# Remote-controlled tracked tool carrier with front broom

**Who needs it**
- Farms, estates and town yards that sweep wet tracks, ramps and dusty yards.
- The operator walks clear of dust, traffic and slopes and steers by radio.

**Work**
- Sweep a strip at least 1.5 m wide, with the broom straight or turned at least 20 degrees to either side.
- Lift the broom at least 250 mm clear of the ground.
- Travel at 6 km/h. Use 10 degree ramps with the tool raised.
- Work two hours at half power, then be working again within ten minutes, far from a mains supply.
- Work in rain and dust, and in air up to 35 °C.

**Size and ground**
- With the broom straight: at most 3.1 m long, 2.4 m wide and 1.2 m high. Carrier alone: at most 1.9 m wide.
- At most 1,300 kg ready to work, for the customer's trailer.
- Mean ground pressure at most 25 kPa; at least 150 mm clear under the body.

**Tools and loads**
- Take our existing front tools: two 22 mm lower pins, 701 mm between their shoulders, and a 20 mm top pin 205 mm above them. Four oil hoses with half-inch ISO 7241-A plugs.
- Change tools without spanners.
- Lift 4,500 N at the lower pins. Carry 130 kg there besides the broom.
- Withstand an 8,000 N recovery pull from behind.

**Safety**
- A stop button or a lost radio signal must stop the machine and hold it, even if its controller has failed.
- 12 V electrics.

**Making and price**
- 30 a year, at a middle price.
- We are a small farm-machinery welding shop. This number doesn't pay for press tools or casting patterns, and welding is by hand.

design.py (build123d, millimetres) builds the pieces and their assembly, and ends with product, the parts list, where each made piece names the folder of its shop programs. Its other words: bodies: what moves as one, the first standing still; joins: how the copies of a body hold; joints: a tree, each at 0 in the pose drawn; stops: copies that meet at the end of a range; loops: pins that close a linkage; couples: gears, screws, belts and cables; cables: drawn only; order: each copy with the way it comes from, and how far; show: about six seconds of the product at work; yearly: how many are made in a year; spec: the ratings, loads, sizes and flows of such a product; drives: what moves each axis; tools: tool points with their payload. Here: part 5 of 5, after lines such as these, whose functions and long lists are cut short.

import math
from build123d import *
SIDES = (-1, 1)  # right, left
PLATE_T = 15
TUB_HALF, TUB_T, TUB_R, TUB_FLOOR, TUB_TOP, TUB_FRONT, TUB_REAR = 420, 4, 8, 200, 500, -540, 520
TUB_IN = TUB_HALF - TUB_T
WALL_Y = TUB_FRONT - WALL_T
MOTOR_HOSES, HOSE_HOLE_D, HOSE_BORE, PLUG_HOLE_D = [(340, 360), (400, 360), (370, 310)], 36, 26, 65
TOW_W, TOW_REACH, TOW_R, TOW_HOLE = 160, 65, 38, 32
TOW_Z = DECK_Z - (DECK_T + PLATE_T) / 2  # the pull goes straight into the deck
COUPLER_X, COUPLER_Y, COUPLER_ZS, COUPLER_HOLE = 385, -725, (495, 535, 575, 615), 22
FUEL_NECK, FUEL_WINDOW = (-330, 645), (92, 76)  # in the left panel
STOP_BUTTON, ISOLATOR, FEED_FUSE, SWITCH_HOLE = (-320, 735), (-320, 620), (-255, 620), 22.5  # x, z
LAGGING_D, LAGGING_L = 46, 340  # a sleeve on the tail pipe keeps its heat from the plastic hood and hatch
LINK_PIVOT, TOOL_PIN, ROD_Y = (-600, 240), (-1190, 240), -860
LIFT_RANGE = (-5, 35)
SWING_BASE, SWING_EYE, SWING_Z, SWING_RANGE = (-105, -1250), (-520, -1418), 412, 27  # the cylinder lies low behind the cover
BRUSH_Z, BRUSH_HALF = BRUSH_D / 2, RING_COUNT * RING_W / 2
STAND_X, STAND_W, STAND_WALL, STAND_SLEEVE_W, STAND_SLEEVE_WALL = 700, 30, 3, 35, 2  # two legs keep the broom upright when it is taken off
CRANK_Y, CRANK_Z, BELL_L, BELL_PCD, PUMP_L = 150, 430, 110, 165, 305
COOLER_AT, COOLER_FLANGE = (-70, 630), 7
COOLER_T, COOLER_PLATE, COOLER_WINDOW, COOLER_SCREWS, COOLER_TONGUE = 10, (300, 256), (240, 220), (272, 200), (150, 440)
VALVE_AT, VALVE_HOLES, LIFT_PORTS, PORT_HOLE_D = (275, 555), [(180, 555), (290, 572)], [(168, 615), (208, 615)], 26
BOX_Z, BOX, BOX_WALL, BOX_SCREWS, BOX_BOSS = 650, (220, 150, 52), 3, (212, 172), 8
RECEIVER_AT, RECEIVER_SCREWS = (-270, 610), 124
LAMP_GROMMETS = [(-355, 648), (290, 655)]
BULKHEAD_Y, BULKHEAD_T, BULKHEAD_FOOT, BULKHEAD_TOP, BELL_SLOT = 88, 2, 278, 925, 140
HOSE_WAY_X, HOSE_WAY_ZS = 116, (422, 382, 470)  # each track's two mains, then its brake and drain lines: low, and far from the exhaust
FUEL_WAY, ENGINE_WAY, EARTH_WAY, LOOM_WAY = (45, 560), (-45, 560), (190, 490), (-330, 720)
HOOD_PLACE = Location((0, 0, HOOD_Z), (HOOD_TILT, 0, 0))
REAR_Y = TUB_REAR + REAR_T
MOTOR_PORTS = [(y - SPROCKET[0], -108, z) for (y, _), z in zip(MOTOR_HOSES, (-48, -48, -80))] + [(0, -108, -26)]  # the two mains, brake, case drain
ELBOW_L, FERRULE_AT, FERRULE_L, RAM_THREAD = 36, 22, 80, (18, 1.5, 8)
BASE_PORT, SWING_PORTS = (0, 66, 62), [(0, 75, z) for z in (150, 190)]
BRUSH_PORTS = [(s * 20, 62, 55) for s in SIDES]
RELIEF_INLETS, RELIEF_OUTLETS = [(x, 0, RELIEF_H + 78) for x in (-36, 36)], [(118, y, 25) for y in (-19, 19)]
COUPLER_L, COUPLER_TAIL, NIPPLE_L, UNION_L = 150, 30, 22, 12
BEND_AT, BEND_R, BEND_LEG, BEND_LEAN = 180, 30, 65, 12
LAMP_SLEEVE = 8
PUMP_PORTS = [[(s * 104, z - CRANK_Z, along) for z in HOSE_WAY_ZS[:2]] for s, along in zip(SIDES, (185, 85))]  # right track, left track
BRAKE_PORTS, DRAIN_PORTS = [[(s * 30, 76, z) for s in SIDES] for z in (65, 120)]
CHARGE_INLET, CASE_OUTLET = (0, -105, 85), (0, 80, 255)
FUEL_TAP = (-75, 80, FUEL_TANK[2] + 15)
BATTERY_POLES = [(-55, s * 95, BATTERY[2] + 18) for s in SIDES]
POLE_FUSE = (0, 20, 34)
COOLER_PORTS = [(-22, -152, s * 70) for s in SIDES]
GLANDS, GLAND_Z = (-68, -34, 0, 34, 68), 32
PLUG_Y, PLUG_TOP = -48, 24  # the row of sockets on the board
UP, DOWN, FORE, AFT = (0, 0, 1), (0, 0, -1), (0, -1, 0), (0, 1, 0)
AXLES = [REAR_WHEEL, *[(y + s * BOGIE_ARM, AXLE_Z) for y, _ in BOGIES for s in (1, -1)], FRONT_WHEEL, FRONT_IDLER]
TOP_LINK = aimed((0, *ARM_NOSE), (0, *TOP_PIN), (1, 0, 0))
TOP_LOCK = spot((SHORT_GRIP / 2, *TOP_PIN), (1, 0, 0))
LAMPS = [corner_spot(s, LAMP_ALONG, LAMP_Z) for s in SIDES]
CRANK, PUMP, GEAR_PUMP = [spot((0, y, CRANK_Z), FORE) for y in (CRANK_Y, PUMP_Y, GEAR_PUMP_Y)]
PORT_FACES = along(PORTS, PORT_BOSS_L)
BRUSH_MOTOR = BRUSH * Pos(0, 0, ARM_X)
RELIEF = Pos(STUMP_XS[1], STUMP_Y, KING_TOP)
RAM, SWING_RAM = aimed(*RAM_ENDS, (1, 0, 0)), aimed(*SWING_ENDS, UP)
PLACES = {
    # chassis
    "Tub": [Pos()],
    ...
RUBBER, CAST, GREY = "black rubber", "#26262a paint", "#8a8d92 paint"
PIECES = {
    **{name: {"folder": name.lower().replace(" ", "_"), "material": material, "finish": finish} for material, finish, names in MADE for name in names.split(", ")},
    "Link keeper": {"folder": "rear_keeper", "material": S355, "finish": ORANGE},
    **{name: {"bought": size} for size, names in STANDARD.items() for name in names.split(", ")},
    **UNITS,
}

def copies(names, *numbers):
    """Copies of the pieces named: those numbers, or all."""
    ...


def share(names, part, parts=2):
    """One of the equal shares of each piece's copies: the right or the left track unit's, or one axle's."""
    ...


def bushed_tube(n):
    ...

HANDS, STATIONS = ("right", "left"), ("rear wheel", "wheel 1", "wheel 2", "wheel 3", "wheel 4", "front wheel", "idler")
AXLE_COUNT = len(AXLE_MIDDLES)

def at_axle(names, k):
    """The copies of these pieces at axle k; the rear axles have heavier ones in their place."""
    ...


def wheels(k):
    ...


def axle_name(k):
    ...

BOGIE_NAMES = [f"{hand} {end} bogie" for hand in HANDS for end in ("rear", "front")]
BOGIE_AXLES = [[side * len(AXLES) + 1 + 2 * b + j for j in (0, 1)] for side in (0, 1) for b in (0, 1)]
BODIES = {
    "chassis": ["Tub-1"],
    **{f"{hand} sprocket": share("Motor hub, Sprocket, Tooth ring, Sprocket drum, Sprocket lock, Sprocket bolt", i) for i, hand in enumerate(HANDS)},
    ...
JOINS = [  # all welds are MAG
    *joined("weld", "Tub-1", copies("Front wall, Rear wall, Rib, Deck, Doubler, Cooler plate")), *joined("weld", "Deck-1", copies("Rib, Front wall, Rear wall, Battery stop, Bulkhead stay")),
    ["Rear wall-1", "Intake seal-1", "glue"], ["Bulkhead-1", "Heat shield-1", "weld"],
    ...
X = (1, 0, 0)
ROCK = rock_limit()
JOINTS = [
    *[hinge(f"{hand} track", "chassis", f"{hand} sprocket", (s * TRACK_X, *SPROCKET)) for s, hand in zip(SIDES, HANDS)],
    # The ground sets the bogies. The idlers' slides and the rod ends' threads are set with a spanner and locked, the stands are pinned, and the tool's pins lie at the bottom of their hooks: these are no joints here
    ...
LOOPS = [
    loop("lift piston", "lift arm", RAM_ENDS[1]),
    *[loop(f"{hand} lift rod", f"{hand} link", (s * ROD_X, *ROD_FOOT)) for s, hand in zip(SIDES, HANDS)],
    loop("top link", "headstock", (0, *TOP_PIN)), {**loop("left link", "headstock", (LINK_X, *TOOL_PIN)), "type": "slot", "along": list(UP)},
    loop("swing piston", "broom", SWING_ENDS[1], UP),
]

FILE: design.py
DRIVES = [
    # 470 cm3 at 200 bar and 87%: 1,300 N m; 50 l/min: 106 rpm, 6 km/h
    *[{"joint": f"{hand} track", "by": share("Track motor, Motor hub", i), "rated": 1300, "peak": 1300, "speed": 636, "brake": True} for i, hand in enumerate(HANDS)],
    # rod side 2,155 mm2 on an arm of 235 mm at least: 54 bar to work (4.5 kN at the tool pins), 62 at the section's relief valve; 7 l/min
    # To sweep, the float valve opens the rod side to the accumulator and the other to the tank. The gas then carries the broom, at 23 bar, as a spring of about 3.5 N/mm at the brush,
    # and the operator sets the bristles' pressure with a tap up or down. The brush so follows the road, and can't be forced into it
    {"joint": "lift", "by": copies("Lift barrel, Lift piston"), "rated": 2700, "peak": 3100, "speed": 10, "brake": True},
    # rod side 876 mm2 on an arm of 142 mm at least: 65 bar to work, 80 at the section's relief valve; 4 l/min
    # At 100 bar the valve on the cylinder gives way, so that a kerb turns the broom aside with 2.4 kN m at most
    {"joint": "swing", "by": copies("Swing barrel, Swing piston"), "rated": 800, "peak": 990, "speed": 18, "brake": True},
    # 200 cm3 at 110 and 140 bar; 30 to 46 l/min with the engine's speed: 150 to 230 rpm
    {"joint": "brush", "by": copies("Brush motor, Brush motor shaft"), "rated": 300, "peak": 380, "speed": 1380},
    {"joint": "engine", "by": copies("Engine, Crankshaft"), "rated": 69, "peak": 72, "speed": 21600},
]


def put(names, way=None, travel=150):
    return {"put": names, **({"from": list(way), "travel": travel} if way else {})}


def each(names, way, travel=150):
    return [put([name], way, travel) for name in names]


def endwise(names, travel=45, sense=1):
    """Each copy comes in along its own axis."""
    ways = {}
    for name in names:
        piece, _, n = name.rpartition("-")
        ways.setdefault(tuple(round(sense * v, 5) for v in Plane(PLACES[piece][int(n) - 1]).z_dir), []).append(name)
    return [put(group, way, travel) for way, group in ways.items()]


def built(name, steps, way=None, travel=150, path=None):
    return [{"group": name, "steps": steps}, {**put([f"@{name}"], way, travel), **({"path": path} if path else {})}]


def kept(*numbers):
    return [*endwise(copies("Pin washer", *numbers), 10), *endwise(copies("Pin lock", *numbers), 10), *endwise(copies("Pin screw", *numbers), 22)]


def axle_steps(k, out, inward):
    first, second = zip(at_axle("Outer ring", k), at_axle("Inner ring", k))
    return [put(list(first), out, 30), put(at_axle("Axle", k), inward, 130), put(list(second), inward, 70)]


def welded_wheel_steps(n):
    way = Plane(PLACES["Rear wheel"][n - 1]).z_dir
    return built(f"rear wheel {n}", [put([f"Rear wheel hub-{n}"]), put([f"Rear wheel disc-{n}"], way, 60), put([f"Rear wheel-{n}"], way, 120)], way, 60)


def wheel_steps(k):
    side, station = divmod(k, len(AXLES))
    mounted = endwise(wheels(k), 60) if station else [*welded_wheel_steps(2 * side + 1), *welded_wheel_steps(2 * side + 2)]
    return [*mounted, *[step for name in ("Wheel washer", "Wheel lock", "Wheel screw") for step in endwise(at_axle(name, k), 75)]]


def track_steps(i):
    hand, out, inward, first = HANDS[i], (SIDES[i], 0, 0), (-SIDES[i], 0, 0), i * len(AXLES)
    rear, front, idler = first, first + len(AXLES) - 2, first + len(AXLES) - 1
    steps = built(f"{hand} frame", [
        put(share("Track web", i)), put(at_axle("Bearing housing", rear) + at_axle("Bearing housing", front), DOWN, 60), put(share("Track beam", i), inward),
        put(share("Rear wheel rib, Front wheel rib", i), inward), put(share("Jack lug", i), out), put(share("Outrigger", i), inward, 120),
        put(share("Leg spacer", i), out), put(share("Rear leg, Front leg", i), out), put(share("Leg boss", i), out), put(share("Tower plate", i), inward, 220),
        put(share("Outrigger gusset", i), inward, 180), put(share("Outrigger flange", i), inward)])
    for k in (rear, front):
        steps += axle_steps(k, out, inward) + wheel_steps(k)
    for b in (2 * i, 2 * i + 1):
        steps += built(BOGIE_NAMES[b], [
            put([f"Bogie beam-{b + 1}"]), put([f"Pivot tube-{b + 1}"], out, 120), put([housing for k in BOGIE_AXLES[b] for housing in at_axle("Bearing housing", k)], DOWN, 60), *endwise(bushed_tube(b + 1)[1:]),
            *[step for k in BOGIE_AXLES[b] for step in axle_steps(k, out, inward) + wheel_steps(k)]], DOWN)
        steps += [put([f"Bogie pin-{b + 1}"], inward, 240), *kept(b + 1)]
    steps += built(f"{hand} tensioner", [put(share("Idler carrier", i)), put(share("Carrier heel", i), out), put(at_axle("Bearing housing", idler), out, 70), *axle_steps(idler, out, inward)], out)
    steps += [*endwise(share("Carrier bolt", i)), *endwise(share("Carrier washer", i), 25), *endwise(share("Carrier nut", i), 25), *wheel_steps(idler)]
    steps += built(f"{hand} jack", [put(share("Jack screw", i)), put(share("Jack nut", i), FORE, 70)], AFT, 55)
    steps += [put(share("Track motor, Motor hub", i), inward, 180), *endwise(share("Motor lock", i)), *endwise(share("Motor bolt", i))]
    rings = [put([ring], (s, 0, 0)) for s, ring in zip(SIDES, share("Tooth ring", i))]
    steps += [*built(f"{hand} drive wheel", [put(share("Sprocket", i)), *rings, *endwise(share("Sprocket drum", i))], out, 200), *endwise(share("Sprocket lock", i)), *endwise(share("Sprocket bolt", i))]
    return [*built(f"{hand} track unit", steps, out), *endwise(share("Flange washer", i), 10), *endwise(share("Flange bolt", i), 70),
            *endwise(share("Doubler washer", i), 25), *endwise(share("Flange nut", i), 25), {"put": share("Rubber track", i), "in_place": "wound"}]


def rod_end_steps(n, way):
    return built(f"rod end {n} with nut", [put([f"Rod end-{n}"]), put([f"Rod nut-{n}"], [-v for v in way], 60)], way, 60)


def link_steps(i):
    hand, out = HANDS[i], (SIDES[i], 0, 0)
    return [*built(f"{hand} rod", [put(share("Rod sleeve", i)), *rod_end_steps(2 * i + 1, UP), *rod_end_steps(2 * i + 2, DOWN)], out, 40), *kept(13 + i),
            *built(f"{hand} lower link", [put(share("Lower link", i)), put(share("Link boss", i), out), put([f"Rod stud-{3 + i}"], [-v for v in out]), put(share("Link bush", i), out)], out, 90),
            *kept(15 + i), put(share("Link keeper", i), out, 10), put([f"Pin lock-{17 + i}"], out, 10), put([f"Pin screw-{17 + i}"], out, 22)]


LEFT, RIGHT = X, (-1, 0, 0)
RING_COPIES = sorted(copies("Bristle ring, Wire ring"), key=lambda name: -PLACES[name.rpartition("-")[0]][int(name.rpartition("-")[2]) - 1].position.X)
ORDER = [
    *built("chassis weldment", [
        put(["Tub-1"]), put(copies("Rib"), UP, 320), put(["Front wall-1"], FORE), put(["Rear wall-1"], AFT), put(["Deck-1"], UP, 560), put(copies("Battery stop"), UP, 560),
        *endwise(copies("Doubler"), 80), put(["Cooler plate-1"], RIGHT), put(copies("Bulkhead stay"), UP, 560),
        put(copies("Cheek, Link lug"), FORE), *endwise(copies("Link pin")), put(["Tow eye-1"], AFT)]),
    *endwise(copies("Hose grommet, Wall grommet, Intake seal"), 20),
    *built("lift arm", [
        put(["Cross bar-1"]), put(["Lift plate-1"], RIGHT, 260), put(["Lift plate-2"], LEFT, 260), put(["Pivot tube-5"], LEFT, 200), put(copies("Top gusset"), UP), put(copies("Front gusset"), FORE),
        *endwise(copies("Rod stud", 1, 2)), *endwise(bushed_tube(5)[1:])], FORE),
    put(["Long pin-1"], LEFT, 220), put(copies("Lift barrel, Lift piston"), (0, -0.6, 0.8)), put(["Long pin-2"], LEFT, 220), *kept(5, 6), *endwise(copies("Ram elbow"), 12),
    *built("top link", [put(["Top strap-1"]), put(["Strap spacer-1"], LEFT), put(["Top strap-2"], LEFT), *rod_end_steps(5, Plane(TOP_LINK).z_dir)], FORE), put(["Short pin-1"], LEFT, 140), *kept(7),
    *link_steps(0), *link_steps(1),
    *built("headstock", [
        put(["Head beam-1"]), put(["Mast plate-1"], RIGHT, 320), put(["Mast plate-2"], LEFT, 320), put(["King foot plate-1"], FORE, 200), put(["King top plate-1"], UP),
        put(copies("Mast boss"), AFT), put(["Swing lug-1"], RIGHT), put(["Head cap-1"], RIGHT), put(["Head cap-2"], LEFT), *endwise(copies("Tool pin")), *kept(11, 12)], path=[[0, 0, 90], [0, -300, 0]]),
    *endwise(copies("Hook pin"), 90), put(["Top pin-1"], LEFT), put(["Top cotter-1"], -Plane(TOP_LOCK).x_dir, 45),
    *track_steps(0), *track_steps(1),
    put(copies("Rubber mount"), UP, 560),
    put(["Battery-1"], UP, 600), put(copies("Battery clamp"), UP, 600), *endwise(copies("Clamp screw"), 560), put(["Terminal fuse-1"], UP, 400),
    put(["Oil cooler-1"], RIGHT, 60), *endwise(copies("Cooler screw"), 400),
    {"put": ["Valve block-1"], "path": [[0, NIPPLE_L + 3, 0], [0, 0, 320]]}, *endwise(copies("Valve screw"), 120), *endwise(copies("Accumulator"), 30),
    *built("coupler row", [put(["Coupler bracket-1"]), *endwise(copies("Coupler, Elbow coupler")), *endwise(copies("Coupler nut"), 32), *endwise(copies("Tool pipe"), 15, -1)], FORE, 20),
    *endwise(copies("Coupler bracket screw"), 250), put(["Receiver-1"], UP, 320),
    put(["Fuel tank-1"], UP, 600), *endwise(copies("Fuel tank screw"), 560),
    *built("controller", [put(["Control box-1"]), put(["Control board-1"], AFT), *endwise(copies("Board screw"), 70), put(["Box lid-1"], AFT), *endwise(copies("Lid screw"))], AFT),
    *endwise(copies("Box screw"), 250),
    *built("oil tank", [
        put(["Tank shell-1"]), put(["Tank baffle-1"], LEFT, 240), put(["Tank cover-1"], LEFT, 240), put(copies("Tank foot"), DOWN), *endwise(copies("Port boss, Tank collar")),
        *endwise(copies("Filler cap, Return filter, Oil sender, Sight glass, Suction strainer, Drain fitting, Drain plug"), 300),
        put(["Tank gasket-1"], UP), put(["Tank lid-1"], UP), *endwise(copies("Tank lid screw"))], UP, 600),
    *endwise(copies("Tank screw"), 560),
    *built("power pack", [
        put(copies("Engine, Crankshaft")), put(["Exhaust sleeve-1"], AFT, LAGGING_L + 110), put(["Coupling-1"], FORE), put(["Bell housing-1"], FORE), *endwise(copies("Bell screw")), put(copies("Tandem pump, Pump shaft"), FORE),
        *endwise(copies("Pump screw"), 32), put(["Pump bracket-1"], FORE), *endwise(copies("Bracket lock", 1, 2)), *endwise(copies("Bracket screw", 1, 2))], UP, 600),
    put([*copies("Engine lock"), "Bracket lock-3"], UP, 560), put([*copies("Engine screw"), "Bracket screw-3"], UP, 560), put(["Gear pump-1"], FORE, 30), *endwise(copies("Gear pump screw")),

    *built("bulkhead", [put(["Bulkhead-1"]), put(["Heat shield-1"], AFT), *endwise(copies("Bulkhead grommet"), 20)], UP, 700), *endwise(copies("Bulkhead screw"), 60),
    *built("upper frame", [
        put(["Hood rail-1"]), put(share("Front post, Rear post", 0), LEFT), put(copies("Cross rail"), LEFT), put(share("Front post, Rear post", 1), LEFT), put(["Hood rail-2"], LEFT)], UP, 450),
    *endwise(copies("Post screw")), *[{"put": [panel], "path": [[s * 50, 0, 0], [0, 0, 400]]} for s, panel in zip(SIDES, copies("Right panel, Left panel"))],
    *built("rear cover", [put(["Rear panel-1"]), *endwise(copies("Stop button, Isolator, Fuse holder"), 60), *endwise(copies("Switch nut"), 60)], AFT, 200),
    *built("nose", [
        put(["Nose panel-1"]), *endwise(copies("Lamp")), *endwise(copies("Lamp screw")), *endwise(copies("Nose screw")), *endwise(copies("Nose nut"))],
        path=[[0, -42, 0], [0, 0, 450]]),
    *endwise(copies("Panel screw")), *endwise(copies("Well nut"), 20),
    *built("hood", [
        put(["Hood-1"]), *endwise(copies("Hatch grommet"), 20), *endwise(copies("Hatch stud"), 20),
        *built("hatch", [put(["Hatch-1"]), {"put": ["Hatch seal-1"], "in_place": "wound"}, *endwise(copies("Hatch handle")), *endwise(copies("Latch nut"))], Plane(HOOD_PLACE).z_dir),
        *endwise(copies("Hatch screw")), *endwise(copies("Latch cam"), 40, -1), *endwise(copies("Cam screw"))], Plane(HOOD_PLACE).z_dir, 300),
    *endwise(copies("Skirt screw")),
    *built("broom", [
        *built("broom frame", [
            put(["Broom beam-1"]), put(["Bearing arm-1"], RIGHT), put(["Motor arm-1"], LEFT), put(copies("Arm ledge"), UP),
            put(copies("Broom post, Swing post, Stand sleeve"), AFT), put(copies("King ear"), AFT), put(["Pivot tube-6"], UP, 200), put(copies("Swing ear, Valve shelf, Cover bow"), UP)]),
        *endwise(bushed_tube(6)[1:]),
        *[step for i in (0, 1) for step in built(f"{HANDS[i]} stand", [put(share("Stand leg", i)), put(share("Stand foot", i), DOWN)], DOWN, 250)], *endwise(copies("Stand pin"), 60),
        *built("brush", [
            put(["Core tube-1"]), *built("stub", [put(["Core plug-1"]), put(["Stub shaft-1"], RIGHT)], RIGHT), *built("drive end", [put(["Drive disc-1"]), put(["Drive hub-1"], LEFT)], LEFT),
            put(copies("Drive bar"), RIGHT, 2 * BRUSH_HALF), *each(RING_COPIES, RIGHT, 2 * BRUSH_HALF + 200), put(["Retaining plate-1"], RIGHT, 170),
            *endwise(copies("Retaining lock")), *endwise(copies("Retaining screw"))], FORE, 400),
        put(copies("Bearing flange, Bearing insert"), RIGHT), *endwise(copies("Bearing bolt")), *endwise(copies("Bearing nut"), 25), *endwise(copies("Grub screw"), 12),
        put(copies("Brush motor, Brush motor shaft"), LEFT), *endwise(copies("Brush motor bolt")), *endwise(copies("Brush motor nut"), 25),
        *built("cover", [put(["Broom cover-1"]), put(["Right end plate-1"], RIGHT), put(["Left end plate-1"], LEFT), *endwise(copies("Lip screw")), *endwise(copies("Lip nut"), 25)], UP, 250),
        *endwise(copies("Cover screw, Foot screw")), *endwise(copies("Foot nut"), 25),
        put(["Relief block-1"], UP), *endwise(copies("Relief screw"), 70)], FORE),
    put(["King pin-1"], UP, 220), *kept(8), put(copies("Swing barrel, Swing piston"), Plane(SWING_RAM).y_dir), put(copies("Clevis pin"), UP, 70), *kept(9, 10),
]


def cable(d, finish, *stretches):
    """Stretches are a body's name and its points; a point's fourth item is the way in which the cable passes it."""
    marks = [(body, p) for body, *points in stretches for p in points]
    at = [Vector(*p[:3]) for _, p in marks]
    ways = [Vector(p[3]) if len(p) > 3 else (at[k + 1] - at[k]).normalized() + (at[k] - at[k - 1]).normalized() for k, (_, p) in enumerate(marks)]
    return {"d": d, "finish": finish, "through": [[body, [round(v, 1) for v in point], [round(v, 3) for v in way.normalized()]] for (body, _), point, way in zip(marks, at, ways)]}


def line(d, *points, finish=RUBBER):
    return cable(d, finish, ("chassis", *points))


def port(place, local, way):
    return (*(place * Pos(*local)).position, tuple(way))


def through_bulkhead(x, z, way=AFT):
    return x, BULKHEAD_Y + BULKHEAD_T / 2, z, way


def track_hoses(i):
    """Two pressure hoses, the brake line and the motor's case drain: from the pump, low through the bulkhead, and through the tub's side."""
    s, motor = SIDES[i], PLACES["Track motor"][i]
    ends = [port(motor, p, UP) for p in MOTOR_PORTS]
    ends[:2] = sorted(ends[:2], key=lambda p: p[1])
    starts = [*[port(PUMP, p, AFT) for p in PUMP_PORTS[i]], port(PUMP, BRAKE_PORTS[i], UP), port(PUMP, DRAIN_PORTS[i], UP)]
    lanes = [(20, 0, 0, [(105, 25, 422)], [(175, 158, 422), (275, 222, 408), (335, 310, 370)]),
             (20, 1, 0, [(105, 25, 382)], [(170, 155, 382), (245, 218, 368), (280, 330, 355), (345, 396, 358)]),
             (10, 2, 6, [(62, -5, 540), (104, 40, 492)], [(190, 150, 474), (325, 205, 420), (345, 270, 325), (365, 350, 310)]),
             (12, 2, -6, [(75, -65, 555), (114, 0, 490)], [(190, 155, 456), (310, 205, 380), (315, 280, 312), (350, 368, 308)])]
    return [line(d, start, *[(s * x, y, z) for x, y, z in before], through_bulkhead(s * HOSE_WAY_X, HOSE_WAY_ZS[way] + shift, (s * 0.3, 1, 0)), *[(s * x, y, z) for x, y, z in after],
                 *[(s * x, MOTOR_HOSES[way][0] - shift, MOTOR_HOSES[way][1], (s, 0, 0)) for x in (TUB_IN, TUB_HALF + 15)], end)
            for (d, way, shift, before, after), start, end in zip(lanes, starts, ends)]


def from_box(d, gland, shift, *points, finish=RUBBER):
    """From its plug on the board, out through a gland in the box's floor."""
    x, y, floor = GLANDS[gland] + shift, TUB_FRONT + GLAND_Z, BOX_Z - BOX[1] / 2
    return line(d, (x, TUB_FRONT + PLUG_TOP, BOX_Z + PLUG_Y, (0, 0.6, -1)), (x, y, floor + 2, DOWN), (x, y, floor - 20, DOWN), *points, finish=finish)


def lamp_lead(i):
    """Through the front wall and into the back of the lamp."""
    (x, z), way = LAMP_GROMMETS[i], Plane(LAMPS[i]).z_dir
    return [(x, TUB_FRONT + 8, z, FORE), (x, WALL_Y - 10, z, FORE), port(LAMPS[i], (0, 0, -25), way), port(LAMPS[i], (0, 0, -LAMP_SLEEVE), way)]


COUPLER_TIPS = [port(place, (0, 0, COUPLER_L), FORE) for place in PLACES["Coupler"]]
ELBOW_TIP = port(PLACES["Elbow coupler"][0], (0, -BEND_R - BEND_LEG, BEND_AT + BEND_R), -Plane(PLACES["Elbow coupler"][0]).y_dir)
FERRULE = PLACES["Ram elbow"][0]
SLEEVED = [(135, -1462, 755, (1, -0.1, 0.25)), (320, -1474, 722, (1, 0, -0.4))]  # a guard sleeve on the upper hose of the brush
RED = "#b01818 plastic"
PLUS, MINUS = port(PLACES["Terminal fuse"][0], POLE_FUSE, UP), port(PLACES["Battery"][0], BATTERY_POLES[1], UP)
SWITCH_BACK = REAR_Y - 42

# Oil: the tandem pump feeds each track motor by two hoses, 50 l/min at 200 bar, and opens its brake by a third; a fourth drains the motor's case through the pump's.
#   Its charge pump draws from the tank, and what leaks or is flushed out of the loops goes back by the case drain.
#   Its orifices are meant to slow the machine at 0.3 g at most, and the brakes to close when it stands. But every stop also kills the engine:
#   how fast that slows the pumps, and what then holds the brakes open, has still to be worked out.
#   The gear pump draws 46 l/min from the tank and feeds the valve block: lift cylinder, and through the couplers swing cylinder and brush motor.
#   With no valve set the oil passes the open centre. The return runs through the cooler, which sheds 6 kW at 46 K, and the filter into the tank.
# Air: the blower draws through the rear wall, and blows over cylinders and exhaust out of the rear grille and the left panel.
#   The cooler's fan draws through the nose and the right louvres, past tanks and battery, and blows out to the left.
# Rails: 12 V from the 60 Ah battery, fused 200 A on its pole, and from the engine's alternator, through the isolator: 150 A to the starter (25 mm2),
#   and through the 30 A fuse beside it to the board (4 mm2, 18 A at most, fused 25 A there). Engine and board each have a lead back to the minus pole.
#   12 V drive rail, 8 A, behind the board's relays K1 and K2 in series: four pump coils and brake valve (pump cable), six tool valves (valve cable), ignition and throttle (engine cable).
#   Each relay's coil runs through its own contact of the stop button and of the receiver. Either stop, or a lost signal, centres the pumps, closes the brakes and stops the engine.
#   12 V service rail, 9 A: fan, two lamps, receiver. 5 V, 0.2 A, from the board's regulator: controller, CAN, oil sender, pressure switch, engine speed.
CABLES = [
    *track_hoses(0), *track_hoses(1),
    line(34, port(PORT_FACES[4], (0, 0, 26), LEFT), (30, -140, 328), port(GEAR_PUMP, (100, -28, 35), FORE)),
    line(20, port(PORT_FACES[5], (0, 0, 26), LEFT), port(PUMP, CHARGE_INLET, FORE)),
    line(16, port(PUMP, CASE_OUTLET, UP), (0, -275, 570), port(PORT_FACES[6], (0, 0, 26), RIGHT)),
    line(20, port(GEAR_PUMP, (0, 10, 112), FORE), (40, -475, 460), (VALVE_AT[0] - 125, -512, 490, LEFT)),
    line(27, (COUPLER_X, TUB_FRONT + 55, 610, AFT), (390, FUEL_NECK[0], 565, AFT), port(PLACES["Oil cooler"][0], COOLER_PORTS[0], AFT)),
    line(27, port(PLACES["Oil cooler"][0], COOLER_PORTS[1], FORE), (285, -325, 716), (0, -365, 712), port(PORT_FACES[1], (38, 0, 27), RIGHT)),
    *[cable(12, RUBBER, ("chassis", (x, TUB_FRONT - NIPPLE_L, z, FORE), (x, WALL_Y - 26, z, FORE)), ("lift barrel", *rest)) for (x, z), rest in zip(LIFT_PORTS, (
        [(150, -655, 700), port(RAM, (ELBOW_L, BASE_PORT[1] - 12, BASE_PORT[2]), RIGHT)],
        [(185, -680, 660), (100, -712, 682), port(FERRULE, (FERRULE_L, 0, FERRULE_AT), -Plane(FERRULE).x_dir)]))],
    *[cable(20, RUBBER, ("chassis", tip), ("headstock", *lead, (-20, -1110 - k / 2, 492 + k), (-160 + k, -1120 - k, 528 + k / 2), (-275 + 2 * k, -1195, 500 + k / 2),
                                           (-270 + 2 * k, -1295 + k, 468), (-190 + 2 * k, -1378 + k, 466 + k / 2)),
            ("broom", (-45 - k, -1445 + k, 590 + k), *arch, port(RELIEF, inlet, DOWN)))
      for k, tip, lead, arch, inlet in zip((0, 26), (ELBOW_TIP, COUPLER_TIPS[2]), ([(410, -1010, 385), (300, -1095, 410), (150, -1105, 445)], [(385, -1020, 560), (290, -1115, 465), (150, -1125, 470)]),
                                           ([(125, -1462, 675), (255, -1474, 700)], SLEEVED), RELIEF_INLETS)],
    cable(25, "#1060d8 plastic", ("broom", *SLEEVED)),
    # The swing cylinder's hoses hang in a bight, which pays out as the cylinder turns away from the couplers
    *[cable(12, RUBBER, ("chassis", tip), ("headstock", (345, -945, 480 + 2 * k), (240, -1020 - k, 455 + k), (60, -1055 - k, 458), (-70, -1075 - k, 450)),
            ("swing barrel", (-300 + k, -1080 - k, 320), (-365 + 1.5 * k, -1140, 375), port(SWING_RAM, p, -Plane(SWING_RAM).y_dir)))
      for k, tip, p in zip((0, 18), COUPLER_TIPS[:2], SWING_PORTS[::-1])],
    *[cable(20, RUBBER, ("broom", port(RELIEF, outlet, LEFT), (STAND_X, -1446 + k, 495), (900, -1436 + k, 445), (1020 + k, -1496 + k, 425), (1022 + k, -1660, 425 + k), port(BRUSH_MOTOR, inlet, DOWN)))
      for k, outlet, inlet in zip((0, 26), RELIEF_OUTLETS, BRUSH_PORTS[::-1])],
    line(8, port(PLACES["Fuel tank"][0], FUEL_TAP, UP), (170, -190, 640), (80, -20, 600), through_bulkhead(*FUEL_WAY), (20, CRANK_Y + 110, 570, AFT)),
    line(10, PLUS, (110, -120, 600), (-60, -30, 695), (-240, 35, 715), through_bulkhead(LOOM_WAY[0] + 6, LOOM_WAY[1] - 2), (-335, 300, 670), (ISOLATOR[0], SWITCH_BACK, ISOLATOR[1] + 5, AFT), finish=RED),
    line(10, (ISOLATOR[0], SWITCH_BACK, ISOLATOR[1] - 5, FORE), (-280, 460, 590), (-100, 465, 625), (130, 465, 570), (180, 470, 450), (165, 420, 390, FORE), finish=RED),
    line(10, (*MINUS[:3], (0.3, 0.5, 1)), through_bulkhead(*EARTH_WAY), (205, 125, 400), (160, 128, 335), (95, CRANK_Y, 330, (-1, 1, 0))),
    line(5, (ISOLATOR[0] + 8, SWITCH_BACK, ISOLATOR[1], FORE), (FEED_FUSE[0] - 5, SWITCH_BACK, FEED_FUSE[1], AFT), finish=RED),
    from_box(5, 0, -5, (-150, -472, 530), (-325, -474, 640), (-374, -390, 698), (-365, -20, 712), through_bulkhead(LOOM_WAY[0] - 6, LOOM_WAY[1] - 4), (-350, 300, 690),
             (FEED_FUSE[0] + 5, SWITCH_BACK, FEED_FUSE[1], AFT), finish=RED),
    from_box(5, 0, 5, (-40, -480, 505), (70, -400, 510), (120, -180, 530), (150, -20, 490), (*MINUS[:3], (0, 1, -1))),
    from_box(6, 0, 0, (-120, -462, 515), (-295, -466, 655), (-360, -380, 712), (-355, -20, 724), through_bulkhead(LOOM_WAY[0] - 3, LOOM_WAY[1] + 6), (STOP_BUTTON[0], SWITCH_BACK, STOP_BUTTON[1], AFT)),
    from_box(6, 1, -3.6, (-90, -498, 500), (-220, -505, 520), (RECEIVER_AT[0], -515, RECEIVER_AT[1] - 40, UP)),
    from_box(5, 1, 3.6, (-90, -485, 488), (-300, -478, 520), (-350, -480, 620), *lamp_lead(0)),
    from_box(5, 2, -3.6, (-30, -450, 530), (-80, -300, 640), (-140, -40, 760), (-260, -18, 770), port(PORT_FACES[2], (0, 0, 47), DOWN)),
    from_box(7, 2, 3.6, (-15, -440, 505), (-60, -320, 494), (-74, -235, 530), port(PUMP, (-76, 59, 225), DOWN)),
    from_box(6, 3, -3.6, (35, -440, 530), (50, -200, 620), (-25, 0, 590), through_bulkhead(*ENGINE_WAY), (-20, CRANK_Y + 110, 570, AFT)),
    from_box(7, 3, 3.6, (75, -485, 515), (VALVE_AT[0] - 122, TUB_FRONT + 79, VALVE_AT[1], LEFT)),
    from_box(5, 4, -3.6, (85, -450, 535), (140, -300, 630), (235, -110, 660), (TUB_IN - COOLER_T - 104, *COOLER_AT, LEFT)),
    from_box(5, 4, 3.6, (95, -468, 545), (122, -440, 650), (240, -440, 668), *lamp_lead(1)),
]

product = {
    "name": "Remote-controlled tracked tool carrier with front broom",
    "yearly": 30,
    "pieces": PIECES,
    "bodies": BODIES,
    "joins": JOINS,
    "joints": JOINTS,
    "loops": LOOPS,
    "stops": [{"joint": name, "at": s * ROCK, "between": [f"Bogie beam-{b + 1}", f"Track web-{b // 2 + 1}"]} for b, name in enumerate(BOGIE_NAMES) for s in SIDES],
    "couples": [{"follows": axle_name(k), "drive": f"{HANDS[i]} track", "between": [wheels(k)[0], f"Sprocket-{i + 1}"], "belt": f"Rubber track-{i + 1}"}
                for k in range(AXLE_COUNT) for i in [k // len(AXLES)]],
    "drives": DRIVES,
    "tools": [{"on": "Head beam-1", "at": [0, *TOOL_PIN], "payload_kg": 130}],  # about 300 kg at the tool pins, less broom and headstock
    "cables": CABLES,
    "order": ORDER,
    "show": [
        {"move": {"brush": 720, "right track": 120, "left track": 120}, "seconds": 1.5, "steady": True},
        {"move": {"lift": LIFT_RANGE[1], "brush": 1080}, "seconds": 1.2},
        {"move": {"swing": SWING_RANGE, "right track": 200, "left track": 40}, "seconds": 1},
        {"move": {"lift": 0, "swing": -SWING_RANGE, "brush": 1440}, "seconds": 1.3},
        {"light": True, "seconds": 0.2},
        {"move": {"brush": 2520, "right track": 420, "left track": 260}, "seconds": 1.6, "steady": True},
    ],
    "spec": {
        "grams": 1130000,
        "volts": 12,
        "loads": [{"on": "Head beam-1", "newtons": 4500, "way": list(DOWN), "at": [0, *TOOL_PIN]},  # what the hitch lifts
                  {"on": "Tow eye-1", "newtons": 8000, "way": list(AFT), "at": [0, REAR_Y + TOW_REACH + TOW_HOLE / 2, TOW_Z + PLATE_T / 2]}],  # what the tracks grip
    },
}
